Warehouse integrators equip factories that move pallets day and night. They need a driverless counterbalanced stacker that takes a pallet from the floor or a rack, carries it through existing doors and sets it down without a driver. They fit it into their own fleets and are judged on the whole installation, so it has to arrive complete, keep a shift's pace and be quick to service.

It works indoors on dry, level concrete with people about. Pallets measure 800 × 1,200 and 1,000 × 1,200 mm. Customers change forks, so the carriage must take ISO 2328 class 2 forks. The chargers already stand on site: they reach the truck's left side with two horizontal contacts, 86 mm apart and centred 402 mm above the floor, and carry a coded magnet between them.

The maker is a steel fabricator with its own machine shop. Its raw material is stocked plate, bar and standard sections, and its longest milling travel is about 1.6 m.

| Target | Value |
|---|---|
| Yearly volume | 300 |
| Rated load | 1,500 kg, 500 mm from the fork face |
| Lift | 3,000 mm, in 45 s at most with the rated load |
| Height, mast lowered | 2,300 mm at most |
| Width over everything | 1,350 mm at most |
| Turning radius, unladen | 1,550 mm at most |
| Unladen mass | 3,100 kg at most |
| Travel speed | 1.0 m/s at least |
| Duty on one charge | 8 h at a mean 900 W |
| Placing accuracy | ±25 mm |
| Stability | ISO 22915-2, 18 % slope with the load at travel height |
| Protection of people | ISO 3691-4 |
| Works cost | about €35,000 |

**Design reasoning**

**What the load asks of the truck**

The rated load hangs 687 mm ahead of the load axle: 14.7 kN × 0.687 m = 10.1 kN m of tipping moment. The truck's own weight must hold this down with enough left over for the 18 % slope. At full lift the same load bends the mast, and without a load the drive wheel carries the most. These three cases size almost everything.

**A short wheelbase, paid for in plate**

Two fixed load wheels stand at the front and one steered, driven wheel at the rear, 975 mm behind them. The wheel steers to ±90°, so the truck turns about the middle of its load axle and its rear bumper sweeps 1,376 mm. At the 1,550 mm limit the wheelbase could grow by about 180 mm and save ballast, but an aisle laid out for that limit would leave nothing for path error. I keep it short and add steel plate, the cheapest material here.

The mass limit says where the plate goes: far back and low. Eight slabs stand beside the drive, eight smaller ones above them and three under the battery. A 32 mm belly plate, 51 mm drive-bay walls and 25 mm side walls add weight where structure is needed anyway. All are cut from stock, so no casting pattern is needed.

Two driven wheels could steer by their difference in speed, but they need a second motor, gearbox, brake and controller. The cost aim rules them out.

**Three metres of lift under a 2.3 m door**

A single-stage mast would stand over 3 m high. A three-stage mast would fold lower than the doors ask, at the cost of another pair of rails with their rollers and chains. Two stages suffice: the inner mast rises 1,500 mm, and leaf chains double that at the forks.

Each chain carries half of load and carriage, about 17.2 / 2 = 8.6 kN, against a strength of 66 kN. The cylinders must push about 2 × (1,500 + 250) + 205 = 3,705 kg, or 36 kN. Two of 45 mm bore give 44 kN at 140 bar. Their 40 mm rods stand 1,564 mm free at full lift and would buckle at about 106 kN, taken as pinned at both ends. At 8 l/min the forks rise at 84 mm/s.

At full lift the rollers between the stages are still 320 mm apart, and each takes about 16 kN against a static rating of 60 kN. Outer rails are stock 114 × 51 mm channel. The inner rails also need tracks on their outer side. Rolled mast profile would provide them, but the maker doesn't stock it. I weld two bars to each channel right through their thickness and mill the tracks afterwards. The bars are 1,580 mm long to suit the mill, and a welded extension carries each on to 175 mm below the top roller at full lift.

**Tilting from the foot**

The mast swings on trunnions 915 mm above the floor, and two cylinders push its foot, 725 mm lower. A pivot at the foot would need cylinders higher up, where the battery sits; here they pass beneath it. The load gives 14.7 kN × 0.93 m = 13.7 kN m about the trunnions, and mast, carriage and forward tilt bring it to about 17. Two 40 mm cylinders give 2 × 17.6 kN × 0.725 m = 25.5 kN m. Spherical bearings absorb the weldment's misalignment.

**One wheel drives, steers and brakes**

At 2 % rolling resistance a laden truck of 4.3 t needs 4,300 × 9.81 × 0.02 × 0.125 = 105 N m at the wheel. A 2 kW motor through 30:1 gives 195 N m continuously and 1.2 m/s.

Unladen, about 1.6 t rests on the drive tyre, which is rated at 1.8 t. Turning it on the spot takes roughly 15.6 kN × 0.6 × 0.09 m / 4 = 211 N m; the servo gives 310. The drive unit hangs from a slewing bearing under a 32 mm deck. The seats of bearing and servo are milled after the drive bay is welded, because welding would pull the gear centres out of place.

The load tyres, 210 × 95 mm, carry about 1.9 t each and 2.13 t at the worst tilt and shift, against 2.2 t. Their 25 mm alloy-steel axles then see 10.45 kN × 21 mm / 1,534 mm³ = 143 MPa; quenched and tempered 42CrMo4 yields at about 750 MPa. The tyres have only 3 % in hand on estimated weights, so the wheel loads must be weighed, and tyres of a higher rating fitted if they pass 2.2 t.

**Meeting the pallet**

The class 2 fork frame slides ±100 mm on acetal strips, so a sideways error is corrected without driving out again. Its cylinder pulls 20 kN at 140 bar; I estimate 8 kN of friction greased and 17 kN dry. A camera under the forks finds the pallet and is drawn up before they land. Encoders read height and shift, and an inclinometer reads tilt.

**Seeing people**

One safety scanner sits in the left rear corner and another outboard of the right load wheel. The second sets the truck's width on that side, and the 1,350 mm limit allows it. Pressure-sensitive edges follow the bumper, and fork-tip sensors watch ahead.

**What is made and what is bought**

Most plate parts are cut, welded and painted, and machining is kept to seats, tracks, lips and bores. Pins, hubs and sheaves are turned. At 300 a year injection moulds don't pay, so the covers are vacuum-formed ABS. Motors, gearbox, cylinders, forks, battery and sensors are bought.

**Lines across moving joints**

Hoses and mast cables cross near trunnion height, where tilting moves them least. Two hoses and a cable reach the carriage over a pulley beside the right sheave. The steered motor's cables hang in a loop clamped at both ends, so no plug takes the twist.

**Assembly and service**

The chassis gets its wheels, drive, ballast, hydraulics, electrics and battery. The mast is built separately and lowered onto two dowels, then bolted down and pinned to the tilt cylinders. Fork frame, forks, post and covers follow. The battery slides out through a door on the right. The upper slabs leave room for the power pack to draw back and lift out.

**Check against the brief**

- Rated load: to be tested. The sums above cover chains, cylinders, rollers, tyres and axles; bending and fatigue of the mast's rails and welds must still be worked out.
- Lift: met, 3,000 mm in 36 s.
- Height: met, 2,072 mm upright and 2,078 mm tilted back.
- Width: met, 1,147 mm centred and 1,224 mm with the forks shifted fully left. The third scanner called for below makes it 1,250 mm.
- Turning radius: met, 1,376 mm.
- Mass: 2.5 t is the design figure, but the weights of the parts add up to nearer 2.8 t. Both are inside the limit; to be weighed.
- Speed: met with the drive end leading, 1.2 m/s. Missed with the forks leading: with the rated load only about 530 kg rests on the one braked wheel, so I hold that direction to 0.3 m/s. Braking takes more weight off that wheel. With a low tyre friction of 0.4 and the centre of gravity about 0.64 m up, it leaves 0.4 × 530 × 9.81 / (4,300 × (1 + 0.4 × 0.64 / 0.975)) = 0.38 m/s², so once the brake grips the truck stops in 0.3² / (2 × 0.38) = 0.12 m. Full speed that way would need braked load wheels and a safety scanner's view past the load. Can all longer runs be made with the drive end leading?
- Duty: 48 V × 160 Ah = 7.7 kWh against 7.2 kWh. That is a thin reserve, to be tested, and it holds only for a new battery: aged to 80 % of its capacity, it gives 6.1 kWh and misses the shift. It would have to hold at least 188 Ah, and room for that isn't shown yet.
- Accuracy: to be tested.
- Stability: estimated at 18.9 % for a truck of 2.8 t, close to the limit; to be tested. A lighter truck would need more ballast. The standard's tests with the load raised and on a sideways slope are still to be worked out and run.
- Protection of people: missed in part. A wedge along the left flank, up to about 520 mm wide at the load axle, and much of the floor under the forks and ahead of the left load wheel lie outside both scanners' view. Edges, fork-tip sensors and low speed cover them only in part. Before I can release the truck for work among people, it needs a third safety scanner outboard of the left load wheel, which widens it to 2 × 625 = 1,250 mm and must clear the chargers, and a safety-rated sensor for the floor still hidden under the forks. Each site's risk assessment must deal with what remains. The third scanner can't simply mirror the right one: its socket would end 15 mm from the wheel cheek, against 41 mm on the right, which is too little for a straight plug, and all 24 places of the safety controller's front plug are taken. Its plug, its safety inputs and its cable's way have to be worked out, and for the floor sensor a type and a place from which it sees past forks and pallet. The model still lacks both the third scanner and the floor sensor.
- Pallets: both sizes fit the forks at 440 mm centres. With the 1,200 mm side along the forks the load centres 600 mm out and must be cut to 1,500 × 687 / 787 = 1,309 kg.
- Forks and chargers: met as drawn. The fork bars measure 407 mm over their edges, as class 2 asks, and the charging strips lie 86 mm apart, centred 402 mm above the floor. The third scanner would stand about 150 mm farther out than the strips, so its room beside the chargers must still be checked.
- Volume: not shown. Stock sections and simple tooling, with no injection moulds or casting patterns, suit 300 trucks a year, but the welding and machining hours per truck must be set against the shop's capacity.
- Cost: not costed; material, bought parts and those hours have to be priced before release. The single drive, plate ballast, stock-channel mast and formed covers serve it; the third scanner, the floor sensor and a larger battery add to it.
- Fleet and service: open. The link from the truck's wireless LAN to the buyer's fleet control must be specified and tried, and the exchange of battery and power pack timed.

design.py (build123d, millimetres) builds the pieces and their assembly, and ends with product, the parts list, where each made piece names the folder of its shop programs. Its other words: bodies: what moves as one, the first standing still; joins: how the copies of a body hold; joints: a tree, each at 0 in the pose drawn; loops: pins that close a linkage; couples: gears, screws, belts and cables; followers: pushed along until they touch; rolls: how it runs on the floor; cables: drawn only; order: each copy with the way it comes from, and how far; show: about six seconds of the product at work; along: threaded on before the wire is fixed; carries: the load of its use; yearly: how many are made in a year; spec: the ratings, loads, sizes and flows of such a product; drives: what moves each axis; tools: tool points with their payload; unit: two parts of one bought reducer or screw; harnesses: wires and cables with their ends, holds and runs, cut to length. Part 1 of 6:

FILE: design.py
"""Driverless counterbalanced stacker, 1500 kg at 500 mm, 3000 mm lift.

Datum: the floor under the middle of the rear face; +y toward the forks. Members of a weldment are dimensioned from its datum.
"""
import functools
import math

from build123d import *


UP, DOWN, RIGHT, LEFT, FORE, AFT = (0, 0, 1), (0, 0, -1), (1, 0, 0), (-1, 0, 0), (0, 1, 0), (0, -1, 0)
SIDES = (1, -1)  # copy 1 of a pair is the right one
ON_BASE, UNDER_FACE = (Align.CENTER, Align.CENTER, Align.MIN), (Align.CENTER, Align.CENTER, Align.MAX)

# Stock plate and bar
T1, T2, T3, T5, T6, T8, T10, T13, T16, T19, T25, T32, T38, T51, T76, T102 = 1.21, 1.9, 3.04, 4.76, 6.35, 7.94, 9.53, 12.7, 15.88, 19.05, 25.4, 31.75, 38.1, 50.8, 76.2, 101.6
LEAD_IN = 0.7
CLEAR = {3: 3.4, 4: 4.5, 5: 5.5, 6: 6.6, 8: 9, 10: 11, 12: 13.5, 16: 17.5}
PITCH = {3: 0.5, 4: 0.7, 5: 0.8, 6: 1, 8: 1.25, 10: 1.5, 12: 1.75, 16: 2, 20: 2.5, 22: 1}
FINE_PITCH, SENSOR_PITCH = 1.5, 1  # of the pressure sensor and the fork latches; of sensor barrels and round plugs
CAP_HEAD = {3: 5.5, 4: 7, 5: 8.5, 6: 10, 8: 13, 10: 16, 12: 18, 16: 24}  # ISO 4762
BUTTON_HEAD = {3: 5.7, 4: 7.6, 5: 9.5, 6: 10.5, 8: 14}  # ISO 7380
FLANGE_T = 1  # of sleeves and cable bushes
SUNK_HEAD = 2.24  # ISO 10642, in diameters


def polar(radius, angle, z=0, centre=(0, 0)):
    return centre[0] + radius * math.cos(math.radians(angle)), centre[1] + radius * math.sin(math.radians(angle)), z


def bolt_circle(d, count, z, start=0, centre=(0, 0)):
    return [polar(d / 2, start + 360 * k / count, z, centre) for k in range(count)]


def at(point, direction=UP):
    """A place whose z axis points that way, with its y axis upright if it can be."""
    across = Vector(UP).cross(Vector(direction))
    return Plane(point, across if across.length > 1e-6 else RIGHT, direction).location


def spot(place, point):
    return tuple((place * Pos(*point)).position)


MAST_STROKE, MAST_OUT = 1500, 885
FORK_LOW = 40
FORK_Z = FORK_LOW + 2 * MAST_OUT
TILT_RANGE = (-2, 4)  # forward, back
SHIFT, CAMERA_STROKE = 100, 150
INNER, CARRIAGE = Pos(Z=MAST_OUT), Pos(Z=FORK_Z)

# Chassis
HALF_W = 445
IN_W = HALF_W - T25
FLOOR_Z = 80
FLOOR_TOP = FLOOR_Z + T19
SKIRT_Y, SKIRT_END, SKIRT_TOP = 3, 165, 281
FACET_X, FACET_ANGLE, FACET_R, CORNER_R = 220, 22, 90, 90
WALL_EDGE = [(SKIRT_END, SKIRT_TOP), (203, SKIRT_TOP, 36), (207, 600, 3000), (241, 1072, 70), (470, 1090, 1200), (838, 1026, 45), (895, 750, 1500), (922, 470, 500), (922, FLOOR_Z), (SKIRT_END, FLOOR_Z)]
BULKHEAD_Y, BULKHEAD_TOP = 480, 1030
FRONT_Y, FRONT_TOP = 830, 1015
FRONT_IN = FRONT_Y - T19
LOOM_HOLES, LOOM_Z, LOOM_D, LOOM_LIP = (265, 365, 95), 965, 56, 3
HATCH_X, HATCH_POST_TOP = 155, 368
HATCH_SCREWS = [(s * 135, SKIRT_Y, z) for s in SIDES for z in (112, 260)]
RECESS_ANGLE, RECESS_RUN, RECESS_TOP = 30, 62, 197
EDGE_LEAD, LEG_LEAD, GROMMET_D = (385, 118), (402, FRONT_Y, 370), 19
AXLE_Y, AXLE_D, LOAD_WHEEL_D, LOAD_WHEEL_W, LOAD_HUB_D = 1235, 25, 210, 95, 160
AXLE_Z = LOAD_WHEEL_D / 2
LEG_X, LEG_Y, LEG_TOP, ARCH_R = 385, 1105, 235, 113
UPRIGHT_X, CHEEK_X = LEG_X - T38, LEG_X + T102
CHEEK_OUT = CHEEK_X + T19
BEARING_SPAN = 85  # over a load wheel's two bearings
SPACER_L, HUB_LIP, END_PLAY = (T102 - BEARING_SPAN) / 2, (LOAD_WHEEL_W - BEARING_SPAN) / 2, 0.8
BEARING_D, BEARING_W = 62, 25.4  # 3305
SEAT_D = BEARING_D - 0.025  # N7
TYRE_GRIP = 0.1
SIDE_RAIL = [(215, 86), (215, 262, 18), (430, 229, 900), (700, 210, 2000), (LEG_Y, 200), (LEG_Y, 86)]
RAIL_BEVEL = 4
TRUNNION_Y, TRUNNION_Z, TRUNNION_D = 992, 915, 40
JOURNAL_D, BUSH_D, BUSH_W, BALL_D, BALL_W = 35, 55, 20, 47, 25  # spherical plain bearing GE 35, ISO 12240-1
BUSH_SEAT, BUSH_DEPTH, BLOCK_EYE = BUSH_D - 0.025, 26, 44  # N7, against a shoulder on the outer side
BLOCK_W, BLOCK_Z, BLOCK_TOP = 126, 862, 975
BLOCK_BOLTS = [(LEG_X - T38 / 2, TRUNNION_Y + s * 44, BLOCK_TOP) for s in SIDES]
UPRIGHT_HOLES = [(LEG_X, y, z) for y, z in ((850, 740), (850, 600), (850, 150), (LEG_Y + 20, 205))]  # hold it on the mill
DOWEL, DOWEL_D, DOWEL_L, DOWEL_DEPTH = (LEG_X - T38 / 2, TRUNNION_Y, BLOCK_Z), 14, 30, 16  # takes the tilt cylinders' thrust off the bolts
RATING_PLATE, RATING_SIZE = at((LEG_X, 985, 802), RIGHT), (120, 80)
RATING_SCREWS = [(s * (RATING_SIZE[0] / 2 - 5), k * (RATING_SIZE[1] / 2 - 5), T1) for s in SIDES for k in SIDES]
TYPE_PLATE, TYPE_SIZE = at((-LEG_X, 1025, 814), LEFT), (50, 80)
BOX_X, BOX_Y, BOX_WALL, BOX_PORT_Z = 450, 1130, 3.175, 45
BOX_SIZES = [(T76, 152.4, 300), (T102, T102, 123)]  # width, length, height
BOX_SLOT, BOX_SLOT_Y = (22, 28), 120  # in the right box's lid
BOX_SCREWS = [(BOX_X + s * 18, BOX_Y, LEG_TOP + 15) for s in SIDES]
BOX_FACE_SCREWS = [at((T76 / 2, y, z), RIGHT) for y in (16, BOX_SIZES[0][1] - 16) for z in (34, 280)] + [at((0, BOX_SIZES[0][1], 280), FORE)]  # in the right box
DOOR_Y, DOOR_Z = (512, 738), (300, 930)
DOOR_SCREWS = [(HALF_W, y, z) for z in (DOOR_Z[0] + T19 / 2, DOOR_Z[1] - T19 / 2) for y in (DOOR_Y[0] + 50, DOOR_Y[1] - 50)]
HANDLE = at((HALF_W, sum(DOOR_Y) / 2, 830), RIGHT)
HANDLE_SCREWS = [(k * 28, s * 51, 3) for s in SIDES for k in SIDES]

# Ballast and battery
REAR_SLAB = [(232, 40), (300, 66), (345, 140), (404, 170), (404, 465), (232, 465)]
MID_SLAB = [(404, 512), (404, 780), (215, 780), (215, 600, 15)]
UPPER_SLAB = [(190, 80), (250, 80), (350, 120), (392, 175), (392, 210), (190, 210)]  # leaves the power pack room to draw back and lift out
BELLY = [(294, 74, 20), (362, 203, 20), (362, 650, 20)]
REAR_SLABS, UPPER_SLABS, MID_SLABS = 4, 4, 3  # with the rated load at travel height the truck stands on 18.9 %; ISO 22915-2 asks 18 %
TIE_RODS = (660, 270)
REAR_RODS, MID_RODS = [(260, 125), (340, 180)], [(310, 755)]
TRAY_Z = FLOOR_TOP + MID_SLABS * T76
BATTERY_Y, BATTERY_SIZE = 625, (730, 200, 520)
TRAY_TOP = TRAY_Z + T3
RUNNER_L, RUNNER_W, RUNNER_SINK = 700, 30, 1.5
RUNNERS, RUNNER_SCREWS = [Pos(0, BATTERY_Y + s * 60, TRAY_TOP) for s in SIDES], [(s * (RUNNER_L / 2 - 30), 0, T6) for s in SIDES]
BATTERY_TOP = TRAY_TOP + T6 + BATTERY_SIZE[2]
BATTERY_EYES, BATTERY_STOP, BATTERY_STOP_L = (330, 540), (-20, BULKHEAD_Y + T25, BATTERY_TOP + 22), 50  # the left lifting eye meets the stop before the battery can tip out
BATTERY_FOOT, BATTERY_TOE = (160, 4), 10
TRAY_SCREWS = [(s * 385, BATTERY_Y + k * 60) for s in SIDES for k in SIDES]
BATTERY_SOCKETS = [(x, BATTERY_Y + 30, BATTERY_TOP + 10) for x in (LOOM_HOLES[0], -300, LOOM_HOLES[2], 185, 330)]  # traction, charging, fused auxiliary, key switch, CAN

# Bumper and scanners
CARRIER_Z = FLOOR_Z - T6
BUMPER_X, BUMPER_Y, BUMPER_R, BUMPER_SPLIT, BUMPER_END = 492, -42, 80, 155, 765
EDGE_W, EDGE_H, EDGE_Z = 30, 44, 60
TONGUE_X = BUMPER_X - 17.5
CARRIER_SCREWS = [(s * x, y, CARRIER_Z) for s in SIDES for x, y in ((80, 40), (230, 42), (392, 230), (392, 440), (392, 720))]
REAR_EDGE_SCREWS = [(s * x, y, FLOOR_Z) for s in SIDES for x, y in ((BUMPER_X - 9, 130), (BUMPER_X - 9, 95), (370, BUMPER_Y + 9), (335, BUMPER_Y + 9))]
SIDE_EDGE_SCREWS = [(BUMPER_X - 9, y, FLOOR_Z) for y in (BUMPER_SPLIT + 31, BUMPER_END - 30)]
GUARD_Z, FRONT_GUARD_Z, SHOE_Z, GUARD_Y = 197, 185, 70, 1145
GUARD = [(-HALF_W + 5, 190), (-488, 135, 30), (-458, 25, 40), (-385, -25, 60), (-305, -42, 30), (-240, 20), (-320, 144)]
SCANNERS = [Pos(-397, 42, GUARD_Z) * Rot(Z=-35), Pos(CHEEK_OUT + 62, 1215, FRONT_GUARD_Z) * Rot(Z=135)]  # each turns its blind quarter to the truck
FRONT_GUARD = [(CHEEK_OUT + x, y) for x, y in ((119, 1160), (119, 1241), (88, 1272), (12, 1272))]
SKIRT_SCREW = at((CHEEK_OUT + 31, FRONT_GUARD[-1][1], FRONT_GUARD_Z - 15), FORE)
SCANNER_SOCKET, SCANNER_SCREWS = (-18, 48, -35), [(s * 28, -10, T6) for s in SIDES]

# Covers
COVER_T, COVER_GAP, COVER_DRAFT, CROWN_R, FACET_LEAN = 3, 2, 2.6, 46, 1.2
COVER_Z, SEAM_Y, TOP_COVER_Z = 284, 340, 1003
COVER_BACK = [(5, 220), (25, 600), (178, 1160)]
COVER_TOP = [(-20, 1072), (390, 1124), (880, 1050)]
COVER_FRONT = Plane((0, 854, 1000), z_dir=(0, 5, 1))
PANEL_X, PANEL_Z, PANEL_END, PANEL_DEPTH, PANEL_RAMP = 190, 468, 530, 10, 24
DIMPLE_D, DIMPLE_SLOPE, COVER_HOLE = 16, 24, 9.5
REAR_COVER_SCREWS = [(s * 143, SKIRT_Y + T10 - COVER_T, 350) for s in SIDES]
CATCH_X, CATCH_Z, CATCH_SEAT, COVER_BAR_Y, CATCH_PLAY = 222, 1068, 1082, 293, 0.5  # the rear cover hangs on a bar, and its screws keep it from lifting off
COVER_PILLAR, COVER_LUG_Z = 78, 984
TOP_COVER_SCREWS = [(s * 280, y, z + COVER_PILLAR + COVER_T) for y, z in ((BULKHEAD_Y + T25 / 2, BULKHEAD_TOP), (795, COVER_LUG_Z)) for s in SIDES]
STOP_BUTTONS = [(s * 330, 395, 1122) for s in SIDES]
PANEL_HOLE = 22.5  # IEC 60947-5-1, 22 mm devices
SIDE_CAMERAS = [(s * HALF_W, 307, 1006) for s in SIDES]

# Charging plate
CHARGER = at((-HALF_W, 725, 402), LEFT)
CHARGER_BASE, CHARGER_FACE, CHARGER_H, CHARGER_RIM = (360, 192), (296, 158), 25, 3
STRIP_SIZE, STRIP_V, STRIP_SINK = (253, 40), 43, 2
CHARGER_SCREWS, CHARGER_COUNTERBORE = [(s * 100, 0, CHARGER_H - 9) for s in SIDES], 20
CONTACT_POST_L, CONTACT_THREAD, CONTACT_SLOT = 38, 17, 40
DOCK_SWITCH_D, DOCK_SWITCH_TAIL = 12, 20  # flush between the strips

# Drive and steering
STEER_Y, DRIVE_WHEEL_D, DRIVE_WHEEL_W, DRIVE_RIM_D = 260, 250, 90, 200
STEER = Pos(Y=STEER_Y)
DRIVE_AXLE = at((0, STEER_Y, DRIVE_WHEEL_D / 2), LEFT)
BAY_X, BAY_Y, WELL_D, DECK_Z = 170, 40, 330, 370
DECK_TOP = DECK_Z + T25
BAY_TOP = DECK_TOP - T32
DECK_PLUGS = bolt_circle(520, 4, DECK_TOP, 45, (0, STEER_Y))  # hold the deck on the mill, then take plug welds
GEAR_Z, GEAR_W, GEAR_H, NECK_D, NECK_TOP = 300, 30, 33, 160, 410
MODULE, GEAR_TEETH, PINION_TEETH, BACKLASH = 3, 100, 18, 0.25
SLEW_D, SLEW_RACE, SLEW_H = 292, 216, 35
SLEW_SEAT = SLEW_D + 0.05  # H8
SERVO_ANGLE, SERVO_PILOT = 225, 70
SERVO_AT = polar(MODULE * (GEAR_TEETH + PINION_TEETH) / 2, SERVO_ANGLE, DECK_TOP, (0, STEER_Y))
PINION_BORE, PINION_L, KEY_W, KEY_DEPTH = 22, 34, 6, 2.8  # DIN 6885 key 6 x 6
PINION_Z = GEAR_Z - 2
MOTOR_Z, MOTOR_D, MOTOR_H, MOTOR_PILOT, FLANGE_D = NECK_TOP + 20, 165, 230, 60, 210
HELICAL_RATIO, BEVEL_RATIO, LAYSHAFT_X, LAYSHAFT_Z = 4, 7.5, 72, 261
WHEEL_SCREWS = bolt_circle(84, 5, 10, 90)
RING_SCREWS = bolt_circle(188, 8, GEAR_Z + GEAR_H + SLEW_H)
SLEW_SCREWS = bolt_circle(270, 8, DECK_TOP, 22.5)
NECK_SCREWS = bolt_circle(120, 4, MOTOR_Z)
MOTOR_SCREWS = bolt_circle(186, 4, MOTOR_Z + 12, 35)
SERVO_H, BRAKE_H = 245, 48
BRAKE_SEAT = STEER * Pos(Z=MOTOR_Z + MOTOR_H)
SERVO_SOCKETS = [(x, 0, SERVO_H + 8) for x in (-16, 18)]  # phases, encoder
BRAKE_SCREWS = bolt_circle(112, 3, MOTOR_Z + MOTOR_H + BRAKE_H, 90)
SERVO_SCREWS = bolt_circle(104, 4, DECK_TOP + 10, 0, SERVO_AT)
STOP_R, STOP_ANGLE, STOP_Z, ARM_W, BUFFER_H = 165, 93, NECK_TOP + 10, 32, 10
BUFFERS = [STEER * Rot(Z=SERVO_ANGLE + 180 + s * STOP_ANGLE) * at((STOP_R, s * (ARM_W / 2 + BUFFER_H), STOP_Z), (0, -s, 0)) for s in SIDES]
MOTOR_SOCKETS, BRAKE_SOCKET = [(x, -88, MOTOR_Z + MOTOR_H + 6) for x in (0, -26)], (0, -38, BRAKE_H + 8)  # the drive's encoder, the safety encoder; the coil
MOTOR_STUDS = [(x, -103, MOTOR_Z + MOTOR_H - 20) for x in (-26, 0, 26)]

# Mast; heights of the inner mast are those of the closed mast
RAIL_W, RAIL_H, RAIL_T, POCKET = 114.3, 50.8, 15.875, 38.1
OUTER_X, OUTER_Y, OUTER_Z = 330, 1045, (60, 1865)
INNER_X, INNER_Y = OUTER_X - RAIL_T - POCKET, OUTER_Y + 19
OUTER_MID, INNER_MID = OUTER_Y + RAIL_W / 2, INNER_Y + RAIL_W / 2
MAST_TOP = 2060
CROWN_Z = MAST_TOP - T51
INNER_FOOT, INNER_TIE_Z, FLANGE_Z = 62, 155, (385, 1965)  # the flange bars are no longer than the mill's travel
GATE_Z = OUTER_Z[1] - RAIL_W  # the outer rails end in a mitre, over which the foot rollers enter, beyond their stroke
MITRE_BEVEL, MITRE_RELIEF = 7, 5  # the roller heads are bevelled on both faces for a full-penetration K weld to the mitre
FLANGE_BAR, FLANGE_LAND, FLANGE_BEVEL = (34.925, 17.462), 5, 8  # bevelled on both sides for a full-penetration K weld; the track is milled after welding, up to the weld's cap
EXTENSION_L, EXTENSION_BEVEL = 150, 7  # K-welded to the web and to the bar's end, it carries the flange on to 175 below the top rollers at full lift
ROLLER_D, ROLLER_W, ROLLER_BORE, STUB_D, STUB_COLLAR = 82, 27, 35, 25, 3
PAD_RECESS, SHIM_T, SIDE_PLAY = (19, 1.5), 1, 0.2  # the shims are peeled to give this play
FOOT_ROLLER_Z, TOP_ROLLER_Z, CARRIAGE_ROLLER_Z = 90, 1910, (42, 422)
MID_TIE_Z, UPPER_TIE_Z = 1000, 1655
MID_TIE_TOP, UPPER_TIE_TOP = MID_TIE_Z + T25, UPPER_TIE_Z + T32
BAND_X, BAND_Y, BAND_END, BAND_R, BAND_H, BAND_WAIST = 408, 992, 1135, 58, 90, 66
RAM_X, RAM_Y, RAM_D, ROD_D, RAM_Z, RAM_TOP, ROD_L = 360, 1110, 55, 40, 288, 1945, 1690
RAM_CLAMP_Z, RAM_CLAMP_PITCH = 1680, 76
DRAIN_Z = 1850
PORT_R, PORT_ANGLE, PORT_Z = 45, 33, 392  # the feed elbow stands off the barrel by a spanner's room
PIPE_D, PIPE_WALL, PIPE_R = 9.525, 1.5, 20  # 3/8 inch hydraulic tube, SAE J524
UNION_D, UNION_PITCH, UNION_AF = 14.29, 1.411, 17.46  # flareless fittings for 3/8 inch tube, SAE J514 size 6: 9/16-18 UNF
UNION_STUB, UNION_SOCKET, UNION_GAP, UNION_NUT_L, OIL_WAY = 12, 6.4, 2, 19, 6
MANIFOLD_Y, PIPE_Z, JOG_Z, JOG_ANGLE, PIPE_CLIP_Z = 958, MID_TIE_TOP + 20, 445, 20, 850
PIPE_X, PIPE_Y, _ = polar(PORT_R, PORT_ANGLE, 0, (RAM_X, RAM_Y))
PIPE_PATH = [(PIPE_X, PIPE_Y, PORT_Z + UNION_STUB - UNION_SOCKET), (PIPE_X, PIPE_Y, JOG_Z), (PIPE_X, RAM_Y, JOG_Z + (PIPE_Y - RAM_Y) / math.tan(math.radians(JOG_ANGLE))),
             (PIPE_X, RAM_Y, PIPE_Z), (PIPE_X, 1032, PIPE_Z), (20, 1032, PIPE_Z), (20, MANIFOLD_Y + 20 + UNION_STUB - UNION_SOCKET, PIPE_Z)]
MANIFOLD_PORTS, MANIFOLD_FEED = [(20, s * PIPE_PATH[-1][0], 20) for s in SIDES], (-20, 0, 20)
ELBOW_REACH, ELBOW_DROP, ELBOW_TURN, FERRULE_D, FERRULE_L = 39, 55, 45, 18, 30  # the lift hose's swept end, turned so that the hose lies in one wide bow
ELBOW = at((0, MANIFOLD_Y + MANIFOLD_FEED[0] - UNION_GAP, PIPE_Z), AFT) * Rot(Z=-ELBOW_TURN)
NUT_H, JAM_NUT_H, WASHER_T = 14.8, 8, 3  # M16: ISO 4032, ISO 4035, ISO 7089
ANCHOR_D, ANCHOR_THREAD, ANCHOR_PIN_Z = 16, (-80, 25), -70
CHAIN_X, SHEAVE_Y, SHEAVE_Z, CHAIN_R, CHAIN_D, SHEAVE_W = 178, 1033, 1915, 57, 14, 34
SHEAVE_GAP = BEARING_W + 2 * SPACER_L
SHEAVE_IN, SHEAVE_OUT = CHAIN_X - SHEAVE_GAP / 2 - T19, CHAIN_X + SHEAVE_GAP / 2 + T19
PULLEY_D, PULLEY_W, HOSE_D, HOSE_PITCH, HOSE_R = 162, 50, 10, 15, 78
DRAW_WIRE = (-110, 1010)
PULLEY_X = SHEAVE_IN - 0.5 - PULLEY_W / 2
HOSE_KEEPER_SCREWS = [(PULLEY_X - 2 + s * 16, 1006, CROWN_Z - T8) for s in SIDES]
TILT_BORE, SHIFT_BORE, RAM_ROD, TILT_BARREL, SHIFT_BARREL = 40, 50, 25, 197, 317
RAM_BASE, RAM_GLAND, PORT_H = 42, 45, 17
TILT_PORTS, SHIFT_PORTS = [(RAM_BASE - 3, length - RAM_GLAND + 3) for length in (TILT_BARREL, SHIFT_BARREL)]  # beyond both ends of the piston's travel
TILT_X, TILT_Y, TILT_Z, PIN_D, EYE_W, CLEVIS_GAP = 150, (650, 975), 190, 20, 25, 26

# Carriage, from the underside of the forks; ISO 2328 class 2B
PLATE_X = INNER_X - RAIL_T - POCKET
PLATE_IN = PLATE_X - T25
BACK_PLATE_Y = 1160
FRAME_X, FRAME_Y, FRAME_Z, FRAME_H, LIP_W, LIP_H, LIP_BEVEL = 410, 1350, 152, 407, 16, 13, 2  # far enough ahead for a fork in any notch to clear the tyre at full forward tilt
FRAME_FACE, FRAME_TOP = FRAME_Y + T32, FRAME_Z + FRAME_H
STILE_L, STILE_BEVEL = FRAME_H - 2 * T102, 15  # bevelled on both faces for full-penetration K welds to the fork bars
LIP_ANGLE, NOTCH_W, NOTCH_DEPTH, NOTCH_PITCH, FORK_GATE = 20, 16, 10, 55, 110
LIP_SLOPE = math.tan(math.radians(LIP_ANGLE))
NOTCHES = [s * k * NOTCH_PITCH for s in SIDES for k in range(2, 7)]
PAD_PLAY, PAD_WEAR, PAD_W, PAD_SCREWS = 0.8, 1.5, 28, (-290, 0, 290)
BAR_X, BAR_FACE, LOWER_BAR_Z, BAR_TOP = 325, FRAME_Y - T6 - PAD_PLAY, 196, 501.6
BAR_Y = BAR_FACE - T32
UPPER_BAR_H, PLATE_BEVEL = 114.3, 12  # the upper bar covers the roller plates' whole upper edges, which are bevelled on both faces for full-penetration K welds
PAD_DROP, PAD_RISE = 22, 15
PADS = [((0, BAR_Y + T32 / 2, BAR_TOP), UP), ((0, BAR_FACE, BAR_TOP - PAD_DROP), FORE), ((0, BAR_Y, BAR_TOP - PAD_DROP), AFT), ((0, BAR_FACE, LOWER_BAR_Z + PAD_RISE), FORE)]
HANGER_X, HANGER_T, HANGER_Z, HANGER_LIP = 170, 30, BAR_TOP + T6 + 0.05, BAR_Y - T6 - PAD_PLAY
GREASE_SLOT, GREASE_SLOT_W = (40, 260), 5  # in each half of a wear strip
HANGER_NIPPLES = [at((0, BAR_Y + T32 / 2, HANGER_T), UP), at((0, FRAME_Y - T76, BAR_TOP - PAD_DROP - HANGER_Z), AFT)]
BAR_NIPPLES = [at((s * 160, BAR_Y, LOWER_BAR_Z + PAD_RISE), AFT) for s in SIDES]
SHIFT_X, SHIFT_Y, SHIFT_Z, SHIFT_L, LUG_R = 20 - PLATE_IN, BAR_Y - 18, 338, 455, 24
SHIFT_SEAT, SHIFT_SOCKET = SHIFT_Y - LUG_R - 6, (-SHIFT_BORE / 2 - 12, 0, 240)
HOOK_Z = LOWER_BAR_Z - 1.2
HOOK_SCREWS = [(s * 20, FRAME_FACE, HOOK_Z - 15) for s in SIDES]
FORK_X, FORK_L, FORK_W, FORK_T, FORK_TOP = 4 * NOTCH_PITCH, 1070, 100, 40, 594
LATCH, LATCH_THREAD, LATCH_PIN_D, LATCH_LIFT = (0, FRAME_FACE - LIP_W / 2, FORK_TOP), (20, 22), 14, 11
FORK_BACK = FRAME_FACE + 0.05
FORK_FACE = FORK_BACK + FORK_T
FORK_TIP, FORK_TIP_T, FORK_NOSE, FORK_HOOK_T = FORK_FACE + FORK_L, 24, (60, 150), 14  # the nose's width and length
TIP_SENSOR, TIP_ROOF = (30, 40, 18), 5
TIP_SCREWS = [(s * 8, FORK_TIP - 26, FORK_T) for s in SIDES]
FORK_BORE, FORK_BORE_R = 8, 35  # the sensor's cable way, drilled along the neutral axis before the heel is bent
FORK_WAY = [(0, FORK_TIP - TIP_SENSOR[1], 22), (0, FORK_BACK + FORK_T / 2, 22), (0, FORK_BACK + FORK_T / 2, FORK_TOP)]
REST_Y, REST_X, REST_LOW, REST_RAIL, REST_TOP, REST_D, REST_WALL, REST_R = FRAME_Y + T32 / 2, 490, 475, 630, 975, 19.05, 2, 38
REST_BARS = [152 * k - 380 for k in range(6)]
REST_SCREWS = [(FRAME_X + T13, REST_Y, z + 28 * k) for z in (FRAME_Z + 36, FRAME_TOP - 54) for k in range(2)]
VISOR_X, VISOR_L, VISOR_Z, VISOR_LEG, VISOR_RIB = (-490, -360), 145, 690, (-408, -366), (16, 55)  # the light plate over the left backrest foot
VISOR_SCREWS = [(sum(VISOR_LEG) / 2 + s * 11, FRAME_Y - T2, REST_RAIL - T13 / 2) for s in SIDES]
CAMERA_Y, CAMERA_AXIS_Z = BACK_PLATE_Y - 24, 220
CAMERA_NUT_Z = (185, 215)  # the slider hangs on the nut by a slot, and rides up if the camera lands
CAMERA_SOCKET = (66, 1200, 30 - CAMERA_STROKE)
CAMERA_SCREWS = [(s * x, y, -CAMERA_STROKE) for x, y in ((18, CAMERA_Y), (35, 1200)) for s in SIDES]

# Post, screen and head
POST_Y, POST_W, HEAD_Z = (360, 462), (190, 146), 1895
BRIDGE_TOP = BULKHEAD_TOP + T19
POST_Z = (BRIDGE_TOP + T10, HEAD_Z - T6)
POST_MID = sum(POST_Y) / 2
POST_LEAN = math.atan((POST_W[0] - POST_W[1]) / 2 / (POST_Z[1] - POST_Z[0]))
POST_SIDE = at((-POST_W[0] / 2, POST_MID, POST_Z[0]), (-math.cos(POST_LEAN), 0, math.sin(POST_LEAN)))
PENDANT, PENDANT_SOCKET = POST_SIDE * Pos(-10, 615), POST_SIDE * Pos(0, 215)
PENDANT_GLAND = (-11, -170, 51)
POST_SCREWS = [(s * 116, POST_MID + k * 45, POST_Z[0]) for s in SIDES for k in SIDES]
SCREEN_TILT, SCREEN_SIZE, GASKET_T, GASKET_GAP = 5, (340, 335, 60), 3, 2
SCREEN = Pos(0, 335, 1385) * Rot(X=90 - SCREEN_TILT)
HOUSING, DISPLAY_DEPTH = SCREEN * Pos(Z=GASKET_GAP), SCREEN_SIZE[2] + GASKET_GAP
DISPLAY_V, DISPLAY_SOCKET, DISPLAY_BODY, DISPLAY_BEZEL, DISPLAY_GLASS = 28, -65, (252, 200), (274, 222), (236, 184)
BUTTONS = [(59 * k, -128, SCREEN_SIZE[2]) for k in (-2, -1, 1, 2, 0)]  # the key switch is the middle one
SCREEN_SCREWS = [(s * 50, v, 0) for s in SIDES for v in (-90, 145)]
DISPLAY_SCREWS = [(s * 112, DISPLAY_V + k * 80, -T3) for s in SIDES for k in SIDES]
HEAD_TOP = HEAD_Z + T5
HOOD_SIZE, POD_SIZE = (250, 270, 116, 40), (112, 200, 66, 18)  # width, length, height, corner radius
HOOD_Y, POD_X = 415, 258
HOOD, PODS = Pos(0, HOOD_Y, HEAD_TOP), [Pos(s * POD_X, HOOD_Y, HEAD_TOP) * Rot(Z=90 - 90 * s) for s in SIDES]
HOOD_PILLARS, POD_PILLARS = [(s * 95, 60, 0) for s in SIDES], [(-30, s * 78, 0) for s in SIDES]
HEAD_SCREWS = [(s * 52, POST_MID + k * 30, HEAD_TOP) for s in SIDES for k in SIDES]
CHIN_SCREWS = [at((s * x, 320, HEAD_Z), DOWN) for s in SIDES for x in (62, 108)]
HEAD_SEAM_X, HEAD_SEAM_W = 195, 3.6  # the narrowest slot that the laser cuts here
HOOD_PORTS = [(x, -HOOD_SIZE[1] / 2, z) for x, z in ((-52, 62), (62, 90), (62, 26))]  # camera, line projector, sounder
POD_PORT_Y, POD_PORT_Z = 52, 34
LIDAR = HOOD * Pos(Z=HOOD_SIZE[2] + T2)
LIDAR_SCREWS = [(s * 24, 0, HOOD_SIZE[2]) for s in SIDES]

# Electrics and hydraulics
PANEL_Y, PANEL_SPAN = BULKHEAD_Y - T6, ((-220, 405), (438, 932))
PANEL_SCREWS = [(x, PANEL_Y, z) for x in (-95, 110, 392) for z in (450, 712)]
PUMP_AT = (-325, 400, 680)
PUMP_SCREWS = [(PUMP_AT[0] + x, BULKHEAD_Y + T25, PUMP_AT[2] + 40) for x in (-20, 55)]
PUMP_PORTS = [(-390, BULKHEAD_Y + T25 + 8, PUMP_AT[2] + z) for z in (20, 60)]
PUMP_SOCKET = (*PUMP_AT[:2], PUMP_AT[2] + 288)
PUMP_STUDS = [(PUMP_AT[0] + x, PUMP_AT[1] - 85, PUMP_AT[2] + 250) for x in (-26, 0, 26)]
BOARD_SIZE, BOARD_T, BOARD_PILLAR = (130, 90), 1.6, 12
BOARD = at((185, PANEL_Y - BOARD_PILLAR, 770), AFT)
BOARD_HOLES = [(u * (BOARD_SIZE[0] / 2 - 5), v * (BOARD_SIZE[1] / 2 - 5), 0) for u in (-1, 0, 1) for v in SIDES]
EAR_T, EAR_L, BOSS_H, TERMINAL_H, POWER_DEPTH = 6.5, 14, 8, 10, 55
GAUGE_PORT, GAUGE_THREAD, GAUGE_L = (170, 35, 36), (14, 12), 52  # in the valve block's lift gallery
PLUS_Z, MINUS_Z, BUS_W = 880, 845, 18
BUS_Y = PANEL_Y - POWER_DEPTH - TERMINAL_H


def on_panel(x, z):
    return at((x, PANEL_Y, z), AFT)


# Cased units: size, places, and their sockets or ports as (u, v) on the lid or (point, direction); terminals begin with "t"
# The CAN line comes in at "bus" and goes on at "on"; "end" takes a terminator
UNITS = {
    "Motor controller": ((145, 160, POWER_DEPTH), [on_panel(15, PLUS_Z - 60), on_panel(-140, PLUS_Z - 60)],
                         {"t+": (-45, 60), "t-": (45, MINUS_Z - PLUS_Z + 60), "tU": (-45, -55), "tV": (-15, -55), "tW": (15, -55), "bus": (52, -12), "on": (-60, -12), "sense": (52, -52), "key": ((45, -80, 30), AFT)}),
    "Contactor": ((64, 56, POWER_DEPTH), [on_panel(135, PLUS_Z), at((-290, FRONT_IN, 550), AFT)], {"t1": (-17, 0), "t2": (17, 0), "coil": ((18, 28, 36), FORE)}),
    "Main fuse": ((100, 40, POWER_DEPTH), [on_panel(230, PLUS_Z)], {"t1": (-35, 0), "t2": (35, 0)}),
    "Steering drive": ((80, 90, 45), [on_panel(-170, 655)], {"supply": (-20, 25), "bus": (20, 25), "motor": (-18, -20), "encoder": (20, -20), "end": ((40, -20, 25), RIGHT)}),
    "Converter": ((80, 110, 45), [on_panel(160, 620)], {"in": (-18, 30), "out": (18, -30)}),
    "Sensor fuses": ((50, 56, 45), [on_panel(70, 570)], {"supply": (0, 0)}),
    "Computer": ((170, 80, 60), [on_panel(300, 505)], {"supply": (-55, 0), "on": (-18, 0), "bus": (18, 0), "net": (55, 0)}),
    "Safety controller": ((180, 90, 55), [on_panel(300, 635)],
                          {k: (-72 + 36 * (n % 5), 22 - 44 * (n // 5)) for n, k in enumerate(("motion", "drives", "stops", "pendant", "front", "supply", "bus", "steer", "scanner", "edges"))}),
    "Steering switch": ((40, 40, 32), [STEER * Rot(Z=SERVO_ANGLE + 180) * Pos(STOP_R + 39, 0, DECK_TOP)], {"out": (0, 0)}),  # sees the stop arm while the wheel points straight
    "Network switch": ((120, 76, 45), [on_panel(330, 785)], {k: (-45 + 30 * (n % 4), 19 - 38 * (n // 4)) for n, k in enumerate((*"1234", "supply", *"567"))}),
    "Valve block": ((340, 110, 66), [at((0, FRONT_IN, 690), AFT)],
                    {"P": ((-170, 30, 36), LEFT), "T": ((-170, -10, 36), LEFT), "bus": ((170, 0, 36), RIGHT), "supply": ((170, -32, 36), RIGHT),
                     "lift": ((-125, 55, 45), FORE), "A": ((75, 55, 45), FORE), "B": ((105, 55, 45), FORE), "drain1": ((40, 55, 45), FORE), "drain2": ((-157, 55, 45), FORE),
                     **{f"{k}{n + 1}": ((s * x, -55, 36), AFT) for n, s in enumerate(SIDES) for k, x in (("push", 80), ("pull", 120))}}),
    "Lift manifold": ((40, 70, 40), [Pos(0, MANIFOLD_Y, MID_TIE_TOP) * Rot(Z=90)], {}),
    "Mast junction": ((44, 96, 50), [Pos(PULLEY_X, SHEAVE_Y - HOSE_R + 12, MID_TIE_TOP) * Rot(Z=90)], {k: ((-22, v, 28), LEFT) for k, v in (("A", 36), ("B", 12), ("line", -14), ("video", -36))}),
    "Height encoder": ((80, 80, 100), [Pos(DRAW_WIRE[0], 982, MID_TIE_TOP) * Rot(Z=90)], {"bus": ((-40, 15, 25), LEFT), "on": ((-40, -15, 25), LEFT)}),
    "Inclinometer": ((50, 50, 32), [Pos(-215, 975, MID_TIE_TOP) * Rot(Z=90)], {"bus": ((-25, 12, 18), LEFT), "on": ((-25, -12, 18), LEFT)}),
    "Carriage junction": ((56, 70, 62), [CARRIAGE * at((PULLEY_X + 6, BACK_PLATE_Y, 225), AFT)], {"A": ((-17, 35, 20), FORE), "B": ((17, 35, 20), FORE), "on": ((-28, 10, 45), LEFT),
                          "axis": ((-15, -35, 45), AFT), "camera": ((15, -35, 45), AFT), "shift": ((-15, -35, 17), AFT), "load": ((15, -35, 17), AFT)}),
    "Load switch": ((34, 48, 30), [CARRIAGE * at((0, BACK_PLATE_Y + T13, 80), FORE) * Rot(Z=90)], {"out": ((17, 0, 18), RIGHT)}),  # looks between the forks at the pallet's deck
    "Fork junction": ((32, 150, 28), [CARRIAGE * at((0, FRAME_Y, 529), AFT) * Rot(Z=90)], {k: ((16, v, 14), RIGHT) for k, v in (("bus", -60), ("fork1", -20), ("fork2", 20), ("end", 60))}),
    "Camera axis": ((362, 84, 46), [CARRIAGE * at((0, BACK_PLATE_Y, CAMERA_AXIS_Z), AFT) * Rot(Z=90)], {"bus": ((-160, -42, 28), AFT)}),
}


def unit_screws(name):
    (_, h, _), places, _ = UNITS[name]
    return [place * Pos(0, s * (h + EAR_L) / 2, EAR_T) for place in places for s in SIDES]


def socket(name, key, copy=1):
    """The mouth of a unit's socket, port or terminal, and the way it faces."""
    (_, _, d), places, sockets = UNITS[name]
    point, way = sockets[key] if isinstance(sockets[key][0], tuple) else ((*sockets[key], d), UP)
    mouth = places[copy - 1] * at(point, way) * Pos(Z=TERMINAL_H if key[0] == "t" else BOSS_H)
    return tuple(mouth.position), tuple(round(c, 6) for c in mouth.z_axis.direction)


PANEL_UNITS = ("Motor controller", "Main fuse", "Steering drive", "Converter", "Sensor fuses", "Computer", "Safety controller", "Network switch")
MAST_UNITS = ("Lift manifold", "Mast junction", "Height encoder", "Inclinometer")
PANEL_UNIT_SCREWS = [p for name in PANEL_UNITS for p in unit_screws(name)] + unit_screws("Contactor")[:2]
WALL_UNIT_SCREWS = unit_screws("Valve block") + unit_screws("Contactor")[2:]
MAST_UNIT_SCREWS = [p for name in MAST_UNITS for p in unit_screws(name)]
CARRIAGE_UNIT_SCREWS = unit_screws("Carriage junction") + unit_screws("Camera axis") + unit_screws("Load switch")
LINE_ENDS, TERMINATOR_THREAD = ("Steering drive", "Fork junction"), (8, 7)
PLUS_POSTS = [socket("Motor controller", "t+", 2)[0], socket("Motor controller", "t+")[0], socket("Contactor", "t1")[0]]
MINUS_POSTS = [socket("Motor controller", "t-", 2)[0], socket("Motor controller", "t-")[0]]
LINK_POSTS = [socket("Contactor", "t2")[0], socket("Main fuse", "t1")[0]]
LUG_POSTS = [socket("Motor controller", k, n)[0] for n in (1, 2) for k in ("tU", "tV", "tW")] + [socket("Main fuse", "t2")[0], socket("Contactor", "t1", 2)[0], socket("Contactor", "t2", 2)[0]]
# Cable ties: the copy that the mount sits on, where, the way it faces, the way the bundle runs, and the bundle's diameter
MOUNT_H, MOUNT_HOLE = 6, (-13.5, 0, 2)
TIES = {
    "charge": ("Front wall-1", (-325, FRONT_IN, 870), AFT, DOWN, 18), "top": ("Post bridge-1", (0, 326, BRIDGE_TOP), UP, LEFT, 10),
    "aux": ("Electrics panel-1", (0, PANEL_Y, 655), AFT, LEFT, 6), "bus": ("Electrics panel-1", (0, PANEL_Y, 700), AFT, LEFT, 8), "post": ("Bulkhead-1", (170, BULKHEAD_Y, 1010), AFT, LEFT, 16),
    "deck": ("Drive deck-1", (0, BAY_Y + 28, DECK_TOP), UP, RIGHT, 10), "side": ("Right wall-1", (IN_W, 620, LOOM_Z), LEFT, FORE, 18),
    "wall1": ("Front wall-1", (230, FRONT_IN, 840), AFT, LEFT, 14), "wall2": ("Front wall-1", (-40, FRONT_IN, 800), AFT, LEFT, 12),
    "scan": ("Right side rail-1", (HALF_W + T32, 1050, 170), RIGHT, FORE, 10), "shift": ("Carriage back plate-1", (60, BACK_PLATE_Y, FORK_Z + 430), AFT, UP, 6),
    **{f"pod{n}": ("Head plate-1", (s * 163, HOOD_Y, HEAD_TOP), UP, (s, 0, 0), 5) for n, s in enumerate(SIDES, 1)},
    **{f"leg{n}": (f"Upright-{n}", (s * LEG_X, 946, 340), (s, 0, 0), FORE, 10) for n, s in enumerate(SIDES, 1)},
    **{f"rail{n}": (f"{hand} outer rail-1", (s * OUTER_X, OUTER_Y + 17, 1560), (s, 0, 0), DOWN, 6) for n, s, hand in ((1, 1, "Right"), (2, -1, "Left"))},
    **{f"tie{n}": ("Middle tie-1", (s * 290, 955, MID_TIE_TOP), UP, AFT, 6) for n, s in enumerate(SIDES, 1)},
}
MOUNTS = {key: Plane(point, along, way).location for key, (_, point, way, along, _) in TIES.items()}
TIE_SCREWS = {key: MOUNTS[key] * Pos(*MOUNT_HOLE) for key in ("charge", "post", "side", "wall1", "wall2")}  # the heavy looms
# Rubber-lined P-clips, DIN 3016-1, hold the power leads; a clip's bundle runs along its y axis, and its screw lies toward +x
CLIP_W, CLIP_T, CLIP_LINER, CLIP_BEND, CLIP_LEGS = 15, 1, 1.8, 1.5, 2.2
LOOM_CLIP, LEAD_CLIP = 20, 10  # for a bundle; for one lead
CLIP_REACH = {d: d / 2 + 11 for d in (LOOM_CLIP, LEAD_CLIP)}  # from the bundle to the screw
CLIP_RISE = {d: d / 2 + CLIP_LINER + CLIP_T for d in CLIP_REACH}
CLIP_PILLAR, CLIP_PILLAR_STUD = 80, 16
SHELF_SIZE, SHELF_GAP, SHELF_FOOT = (112, 48), (72, 18), 40
SHELF_ROOT = -(SHELF_SIZE[1] + SHELF_GAP[1]) / 2
SHELF_SCREWS = [at((s * (SHELF_SIZE[0] + SHELF_GAP[0]) / 4, SHELF_ROOT + T5, 12 - SHELF_FOOT), FORE) for s in SIDES]
MOTOR_CLIP = (CLIP_RISE[LOOM_CLIP], MOTOR_SOCKETS[0][1], BRAKE_H + 77)
BRACKET_W, BRACKET_SCREWS = 36, [(42, s * 9, BRAKE_H + T5) for s in SIDES]
CLIPS = {
    "motor": (BRAKE_SEAT * Plane(MOTOR_CLIP, FORE, LEFT).location, LOOM_CLIP),
    "loop": (Plane((0, 312, BULKHEAD_TOP), LEFT, DOWN).location, LOOM_CLIP),
    "pair": (Plane((LOOM_HOLES[0], BULKHEAD_Y + T25 - SHELF_ROOT, LOOM_Z - CLIP_RISE[LOOM_CLIP]), RIGHT, UP).location, LOOM_CLIP),
    "pump": (Plane((-215, BULKHEAD_Y - CLIP_PILLAR, 990), DOWN, AFT).location, LOOM_CLIP),
    "return": (Plane((200, PANEL_Y - CLIP_PILLAR, MINUS_Z), DOWN, AFT).location, LEAD_CLIP),
}
CLIP_SCREWS = {key: place * Pos(X=CLIP_REACH[d]) for key, (place, d) in CLIPS.items()}
CABLE_SHELF = CLIPS["pair"][0]
CLIP_PILLARS = [CLIP_SCREWS[key] * Pos(Z=-CLIP_PILLAR) for key in ("pump", "return")]

# Grease nipple DIN 71412, eye bolt DIN 580 and split pin ISO 1234
GREASE_NIPPLE_D = 6  # thread, major diameter
GREASE_NIPPLE_DEEP = 5.5  # length of the thread
GREASE_NIPPLE_AF = 7  # hexagon, across flats
GREASE_NIPPLE_BODY = 3  # height of the hexagon
GREASE_NIPPLE_ANGLE = 0  # the head's lean from the thread's axis
GREASE_NIPPLE_Z = 3  # height at which the head's axis leaves the thread's
GREASE_NIPPLE_OUT = 0  # along the head's axis to its foot
GREASE_NIPPLE_HEAD = 6.5  # diameter of the head's bead, which the coupler grips
EYE_BOLT_D = 6  # thread, major diameter
EYE_BOLT_PITCH = 1  # thread pitch
EYE_BOLT_L = 13  # thread length below the collar
EYE_BOLT_COLLAR = 20  # collar diameter
EYE_BOLT_E = 6  # collar height
EYE_BOLT_OUTER = 36  # ring, outer diameter
EYE_BOLT_INNER = 20  # ring, inner diameter
EYE_BOLT_H = 36  # from the seat to the ring's top
SPLIT_PIN_HOLE = 4  # nominal size
SPLIT_PIN_D = 3.6  # diameter over both legs
SPLIT_PIN_L = 25  # length from the eye's foot to the end of the short leg
SPLIT_PIN_C = 7.1  # width of the eye
SPLIT_PIN_B = 8  # height of the eye
SPLIT_PIN_A = 4  # the long leg beyond the short one
SPLIT_PIN_OPEN = 60  # angle by which each leg is bent


# ---------------------------------------------------------------- sketches and features
def outline(corners):
    """A closed outline through (u, v) or (u, v, corner radius)."""
    turn = sum(a[0] * b[1] - b[0] * a[1] for a, b in zip(corners, corners[1:] + corners[:1]))
    with BuildSketch() as sketch:
        Polygon(*[c[:2] for c in corners][::1 if turn > 0 else -1], align=None)
        for u, v, radius in [c for c in corners if len(c) == 3]:
            fillet(sketch.vertices().sort_by_distance((u, v))[0], radius)
    return sketch.sketch


def both(half):
    return half + [(-c[0], *c[1:]) for c in reversed(half)]


def frame(us, vs, *radius):
    return [(us[0], vs[0], *radius), (us[1], vs[0], *radius), (us[1], vs[1], *radius), (us[0], vs[1], *radius)]


def centred(w, h, *radius):
    return frame((-w / 2, w / 2), (-h / 2, h / 2), *radius)


def mirrored(points):
    return [(s * p[0], *p[1:]) for s in SIDES for p in points]


def along_x(corners, x, length, mode=Mode.ADD):
    extrude(Plane.YZ.offset(x) * outline(corners), length, dir=RIGHT, mode=mode)


def along_y(corners, y, length, mode=Mode.ADD):
    extrude(Plane.XZ.offset(-y) * outline(corners), length, dir=FORE, mode=mode)


def along_z(corners, z, length, mode=Mode.ADD):
    extrude(Plane.XY.offset(z) * outline(corners), length, dir=UP, mode=mode)


def boss(points, way, d, length):
    with Locations([at(p, way) for p in points]):
        Cylinder(d / 2, length, align=ON_BASE)


def holes(points, way, d, depth, below=0):
    """Holes in a face that looks that way and lies so far below the points."""
    with Locations([at(p.position if isinstance(p, Location) else p, way) * Pos(Z=-below) for p in points]):
        Cylinder(d / 2, depth, align=UNDER_FACE, mode=Mode.SUBTRACT)


def countersinks(points, way, size, depth, below=0):
    holes(points, way, CLEAR[size], depth)
    with Locations([at(p, way) for p in points]):
        Cone(CLEAR[size] / 2, SUNK_HEAD * size / 2 + below, (SUNK_HEAD * size - CLEAR[size]) / 2 + below, align=UNDER_FACE, mode=Mode.SUBTRACT)


def bores(points, way, d, depth):
    """H7 through holes with a lead-in at both ends."""
    with Locations([at(p, way) for p in points]):
        Cylinder(d / 2, depth, align=UNDER_FACE, mode=Mode.SUBTRACT)
        with Locations(Pos(), Pos(Z=-depth) * Rot(X=180)):
            Cone(d / 2, d / 2 + LEAD_IN, LEAD_IN, align=UNDER_FACE, mode=Mode.SUBTRACT)


def tie_holes(host):
    for key, place in TIE_SCREWS.items():
        if TIES[key][0] == host:
            holes([place], place.z_axis.direction, 5, 14, MOUNT_HOLE[2])


def holes_under(places, d, depth):
    for place in places:
        holes([place], place.z_axis.direction, d, depth)

def union_stubs(points, way):
    """The threaded ends of flareless fittings."""
    boss(points, way, UNION_D, UNION_STUB)
    holes(points, way, PIPE_D, UNION_SOCKET, -UNION_STUB)
    holes(points, way, OIL_WAY, UNION_STUB + 16, -UNION_STUB)


def turned(profile):
    """Revolves (diameter, z) or (diameter, z, chamfer) about the z axis."""
    with BuildSketch() as half:
        Polygon(*[(c[0] / 2, c[1]) for c in profile], align=None)
        for d, z, size in [c for c in profile if len(c) == 3]:
            chamfer(half.vertices().sort_by_distance((d / 2, z))[0], size)
    revolve(Plane.XZ * half.sketch, Axis.Z)


def hexagon(across_flats, z, length, mode=Mode.ADD):
    along_z([polar(across_flats / math.sqrt(3), 60 * k)[:2] for k in range(6)], z, length, mode)


def gear_outline(teeth):
    pitch, pressure = MODULE * teeth / 2, math.radians(20)
    base, root, tip = pitch * math.cos(pressure), pitch - 1.25 * MODULE, pitch + MODULE
    involute = lambda a: math.tan(a) - a
    half = lambda r: math.degrees((math.pi * MODULE / 2 - BACKLASH) / (2 * pitch) + involute(pressure) - involute(math.acos(min(1, base / r))))
    radii = (max(base, root), pitch, tip)
    edges = []
    for angle in [360 * k / teeth for k in range(teeth)]:
        for s in SIDES:
            edges.append(Edge.make_three_point_arc(*[polar(r, angle + s * half(r)) for r in radii]))
            edges += [Edge.make_line(*[polar(r, angle + s * half(r)) for r in (root, base)])] * (base > root)
        edges.append(Edge.make_line(polar(tip, angle - half(tip)), polar(tip, angle + half(tip))))
        edges.append(Edge.make_line(polar(root, angle + half(root)), polar(root, angle + 360 / teeth - half(root))))
    return Face(Wire.combine(edges)[0])


# ---------------------------------------------------------------- chassis weldment
def skirt_line(inset, start):
    """The right half of the skirt in plan, so far inside its outer face."""
    x = FACET_X - inset * math.tan(math.radians(FACET_ANGLE / 2))
    corner_y = SKIRT_Y + inset + (HALF_W - inset - x) * math.tan(math.radians(FACET_ANGLE))
    return [(start, SKIRT_Y + inset), (x, SKIRT_Y + inset, FACET_R - inset), (HALF_W - inset, corner_y, CORNER_R - inset), (HALF_W - inset, SKIRT_END)]


def make_floor():
    with BuildPart() as floor:
        along_z(both(skirt_line(T10 + 0.05, 0)[1:] + [(IN_W, SKIRT_END), (IN_W, FRONT_Y)]), FLOOR_Z, T19)
        along_z(frame((-HATCH_X - 1, HATCH_X + 1), (0, SKIRT_Y + T10 + 2)), FLOOR_Z, T19, Mode.SUBTRACT)
        holes([(0, STEER_Y, FLOOR_TOP)], UP, WELL_D, T19)
        holes(mirrored([(*EDGE_LEAD, FLOOR_TOP)]), UP, GROMMET_D, T19)
        holes([(*p, FLOOR_TOP) for p in mirrored(REAR_RODS + MID_RODS)], UP, 16, T19)
        holes(CARRIER_SCREWS, DOWN, 8, T19, T6)
    return floor.part


def make_belly_plate():  # the lowest counterweight
    with BuildPart() as plate:
        along_z(both(BELLY), FLOOR_Z - T32, T32)
        holes([(0, STEER_Y, FLOOR_Z)], UP, WELL_D, T32)
    return plate.part


def make_side_wall(side):
    way = (side, 0, 0)
    with BuildPart() as wall:
        along_x(WALL_EDGE, side * IN_W, side * T25)
        holes([SIDE_CAMERAS[side < 0]], way, 20, T25)
        if side > 0:
            along_x(frame(DOOR_Y, DOOR_Z, 6), IN_W, T25, Mode.SUBTRACT)
            tie_holes("Right wall-1")
        else:
            holes([spot(CHARGER, (u, v, 0)) for u, v, _ in CHARGER_SCREWS] + blanking_screws(), way, 8, 20)
            extrude(CHARGER * outline(centred(CONTACT_SLOT, 2 * STRIP_V + CONTACT_SLOT, 15)), -T25, mode=Mode.SUBTRACT)
    return wall.part


def blanking_screws():
    """They close six spare tapped holes under the charging plate."""
    return [(-HALF_W, y + dy, z) for y in (677, 803) for dy, z in ((-18, 286), (18, 286), (0, 252))]


def make_skirt(side):
    outer = skirt_line(0, HATCH_X + 1)
    centre = (HALF_W - CORNER_R, outer[2][1] + CORNER_R * math.tan(math.radians(45 - FACET_ANGLE / 2)))
    with BuildPart() as skirt:
        along_z(outer + skirt_line(T10, HATCH_X + 1)[::-1], FLOOR_Z, SKIRT_TOP - FLOOR_Z)
        if side < 0:
            end = polar(RECESS_RUN, 180 + FACET_ANGLE, 0, centre)[:2]
            along_z([end, centre, polar(2 * CORNER_R, -RECESS_ANGLE, 0, centre)[:2], polar(2 * CORNER_R, FACET_ANGLE - 90, 0, end)[:2]], FLOOR_Z, RECESS_TOP - FLOOR_Z, Mode.SUBTRACT)
            mirror(about=Plane.YZ, mode=Mode.REPLACE)
    return skirt.part


def make_hatch_post():
    with BuildPart() as post:
        along_y(frame((139 - T51 / 2, 139 + T51 / 2), (FLOOR_TOP, HATCH_POST_TOP)), SKIRT_Y + T10, T13)
        holes(HATCH_SCREWS[:2], AFT, 8, T13, T10)
        holes(REAR_COVER_SCREWS[:1], AFT, 6, T13, COVER_T)
    return post.part


def make_hatch():
    with BuildPart() as hatch:
        along_y(both([(85, FLOOR_Z + 19), (105, FLOOR_Z + 2), (HATCH_X, FLOOR_Z + 2, 3), (HATCH_X, SKIRT_TOP, 3)]), SKIRT_Y, T10)
        holes(HATCH_SCREWS, AFT, CLEAR[8], T10)
    return hatch.part


def make_bay_cheek():
    with BuildPart() as cheek:
        along_x(frame((BAY_Y, BULKHEAD_Y), (FLOOR_TOP, BAY_TOP)), BAY_X, T51)
    return cheek.part


def make_bay_wall():  # closes cheeks and deck to a box that keeps the bearing's seat flat
    with BuildPart() as wall:
        along_y(frame((-BAY_X, BAY_X), (FLOOR_TOP, BAY_TOP)), BULKHEAD_Y - T51, T51)
    return wall.part


def make_deck(seat=True):
    with BuildPart() as deck:
        along_z(both([(BAY_X + T51 + 6, BAY_Y - 8, 15), (BAY_X + T51 + 6, BULKHEAD_Y)]), BAY_TOP, T32)
        holes([(0, STEER_Y, DECK_TOP)], UP, SLEW_RACE + 10, T32)
        holes([SERVO_AT], UP, SERVO_PILOT, T32)
        chamfer(deck.edges().filter_by(GeomType.CIRCLE).sort_by(lambda e: (e.arc_center - SERVO_AT).length)[0], LEAD_IN)
        holes([spot(STEER, p) for p in SLEW_SCREWS] + DECK_PLUGS, UP, CLEAR[10], T32)
        holes(SERVO_SCREWS, UP, 8, T32, 10)
        holes(unit_screws("Steering switch"), UP, 5, 12, EAR_T)
        if seat:
            holes([(0, STEER_Y, BAY_TOP)], DOWN, SLEW_SEAT, DECK_Z - BAY_TOP)  # centres the slewing bearing
    return deck.part


def make_bulkhead():
    with BuildPart() as wall:
        along_y(frame((-IN_W, IN_W), (FLOOR_TOP, BULKHEAD_TOP)), BULKHEAD_Y, T25)
        holes([(x, BULKHEAD_Y, LOOM_Z) for x in LOOM_HOLES], AFT, LOOM_D, T25)
        holes(PUMP_PORTS, FORE, 24, T25, 8)
        holes(PUMP_SCREWS, FORE, CLEAR[10], T25)
        holes(PANEL_SCREWS, AFT, 6, 18, T6)
        holes([BATTERY_STOP], FORE, 8, 18)
        holes_under(CLIP_PILLARS + [CABLE_SHELF * p for p in SHELF_SCREWS], 6, T6 + T25)
        tie_holes("Bulkhead-1")
        holes([(x, y, BULKHEAD_TOP) for x, y, _ in TOP_COVER_SCREWS[:2]], UP, 6, 16)
    return wall.part
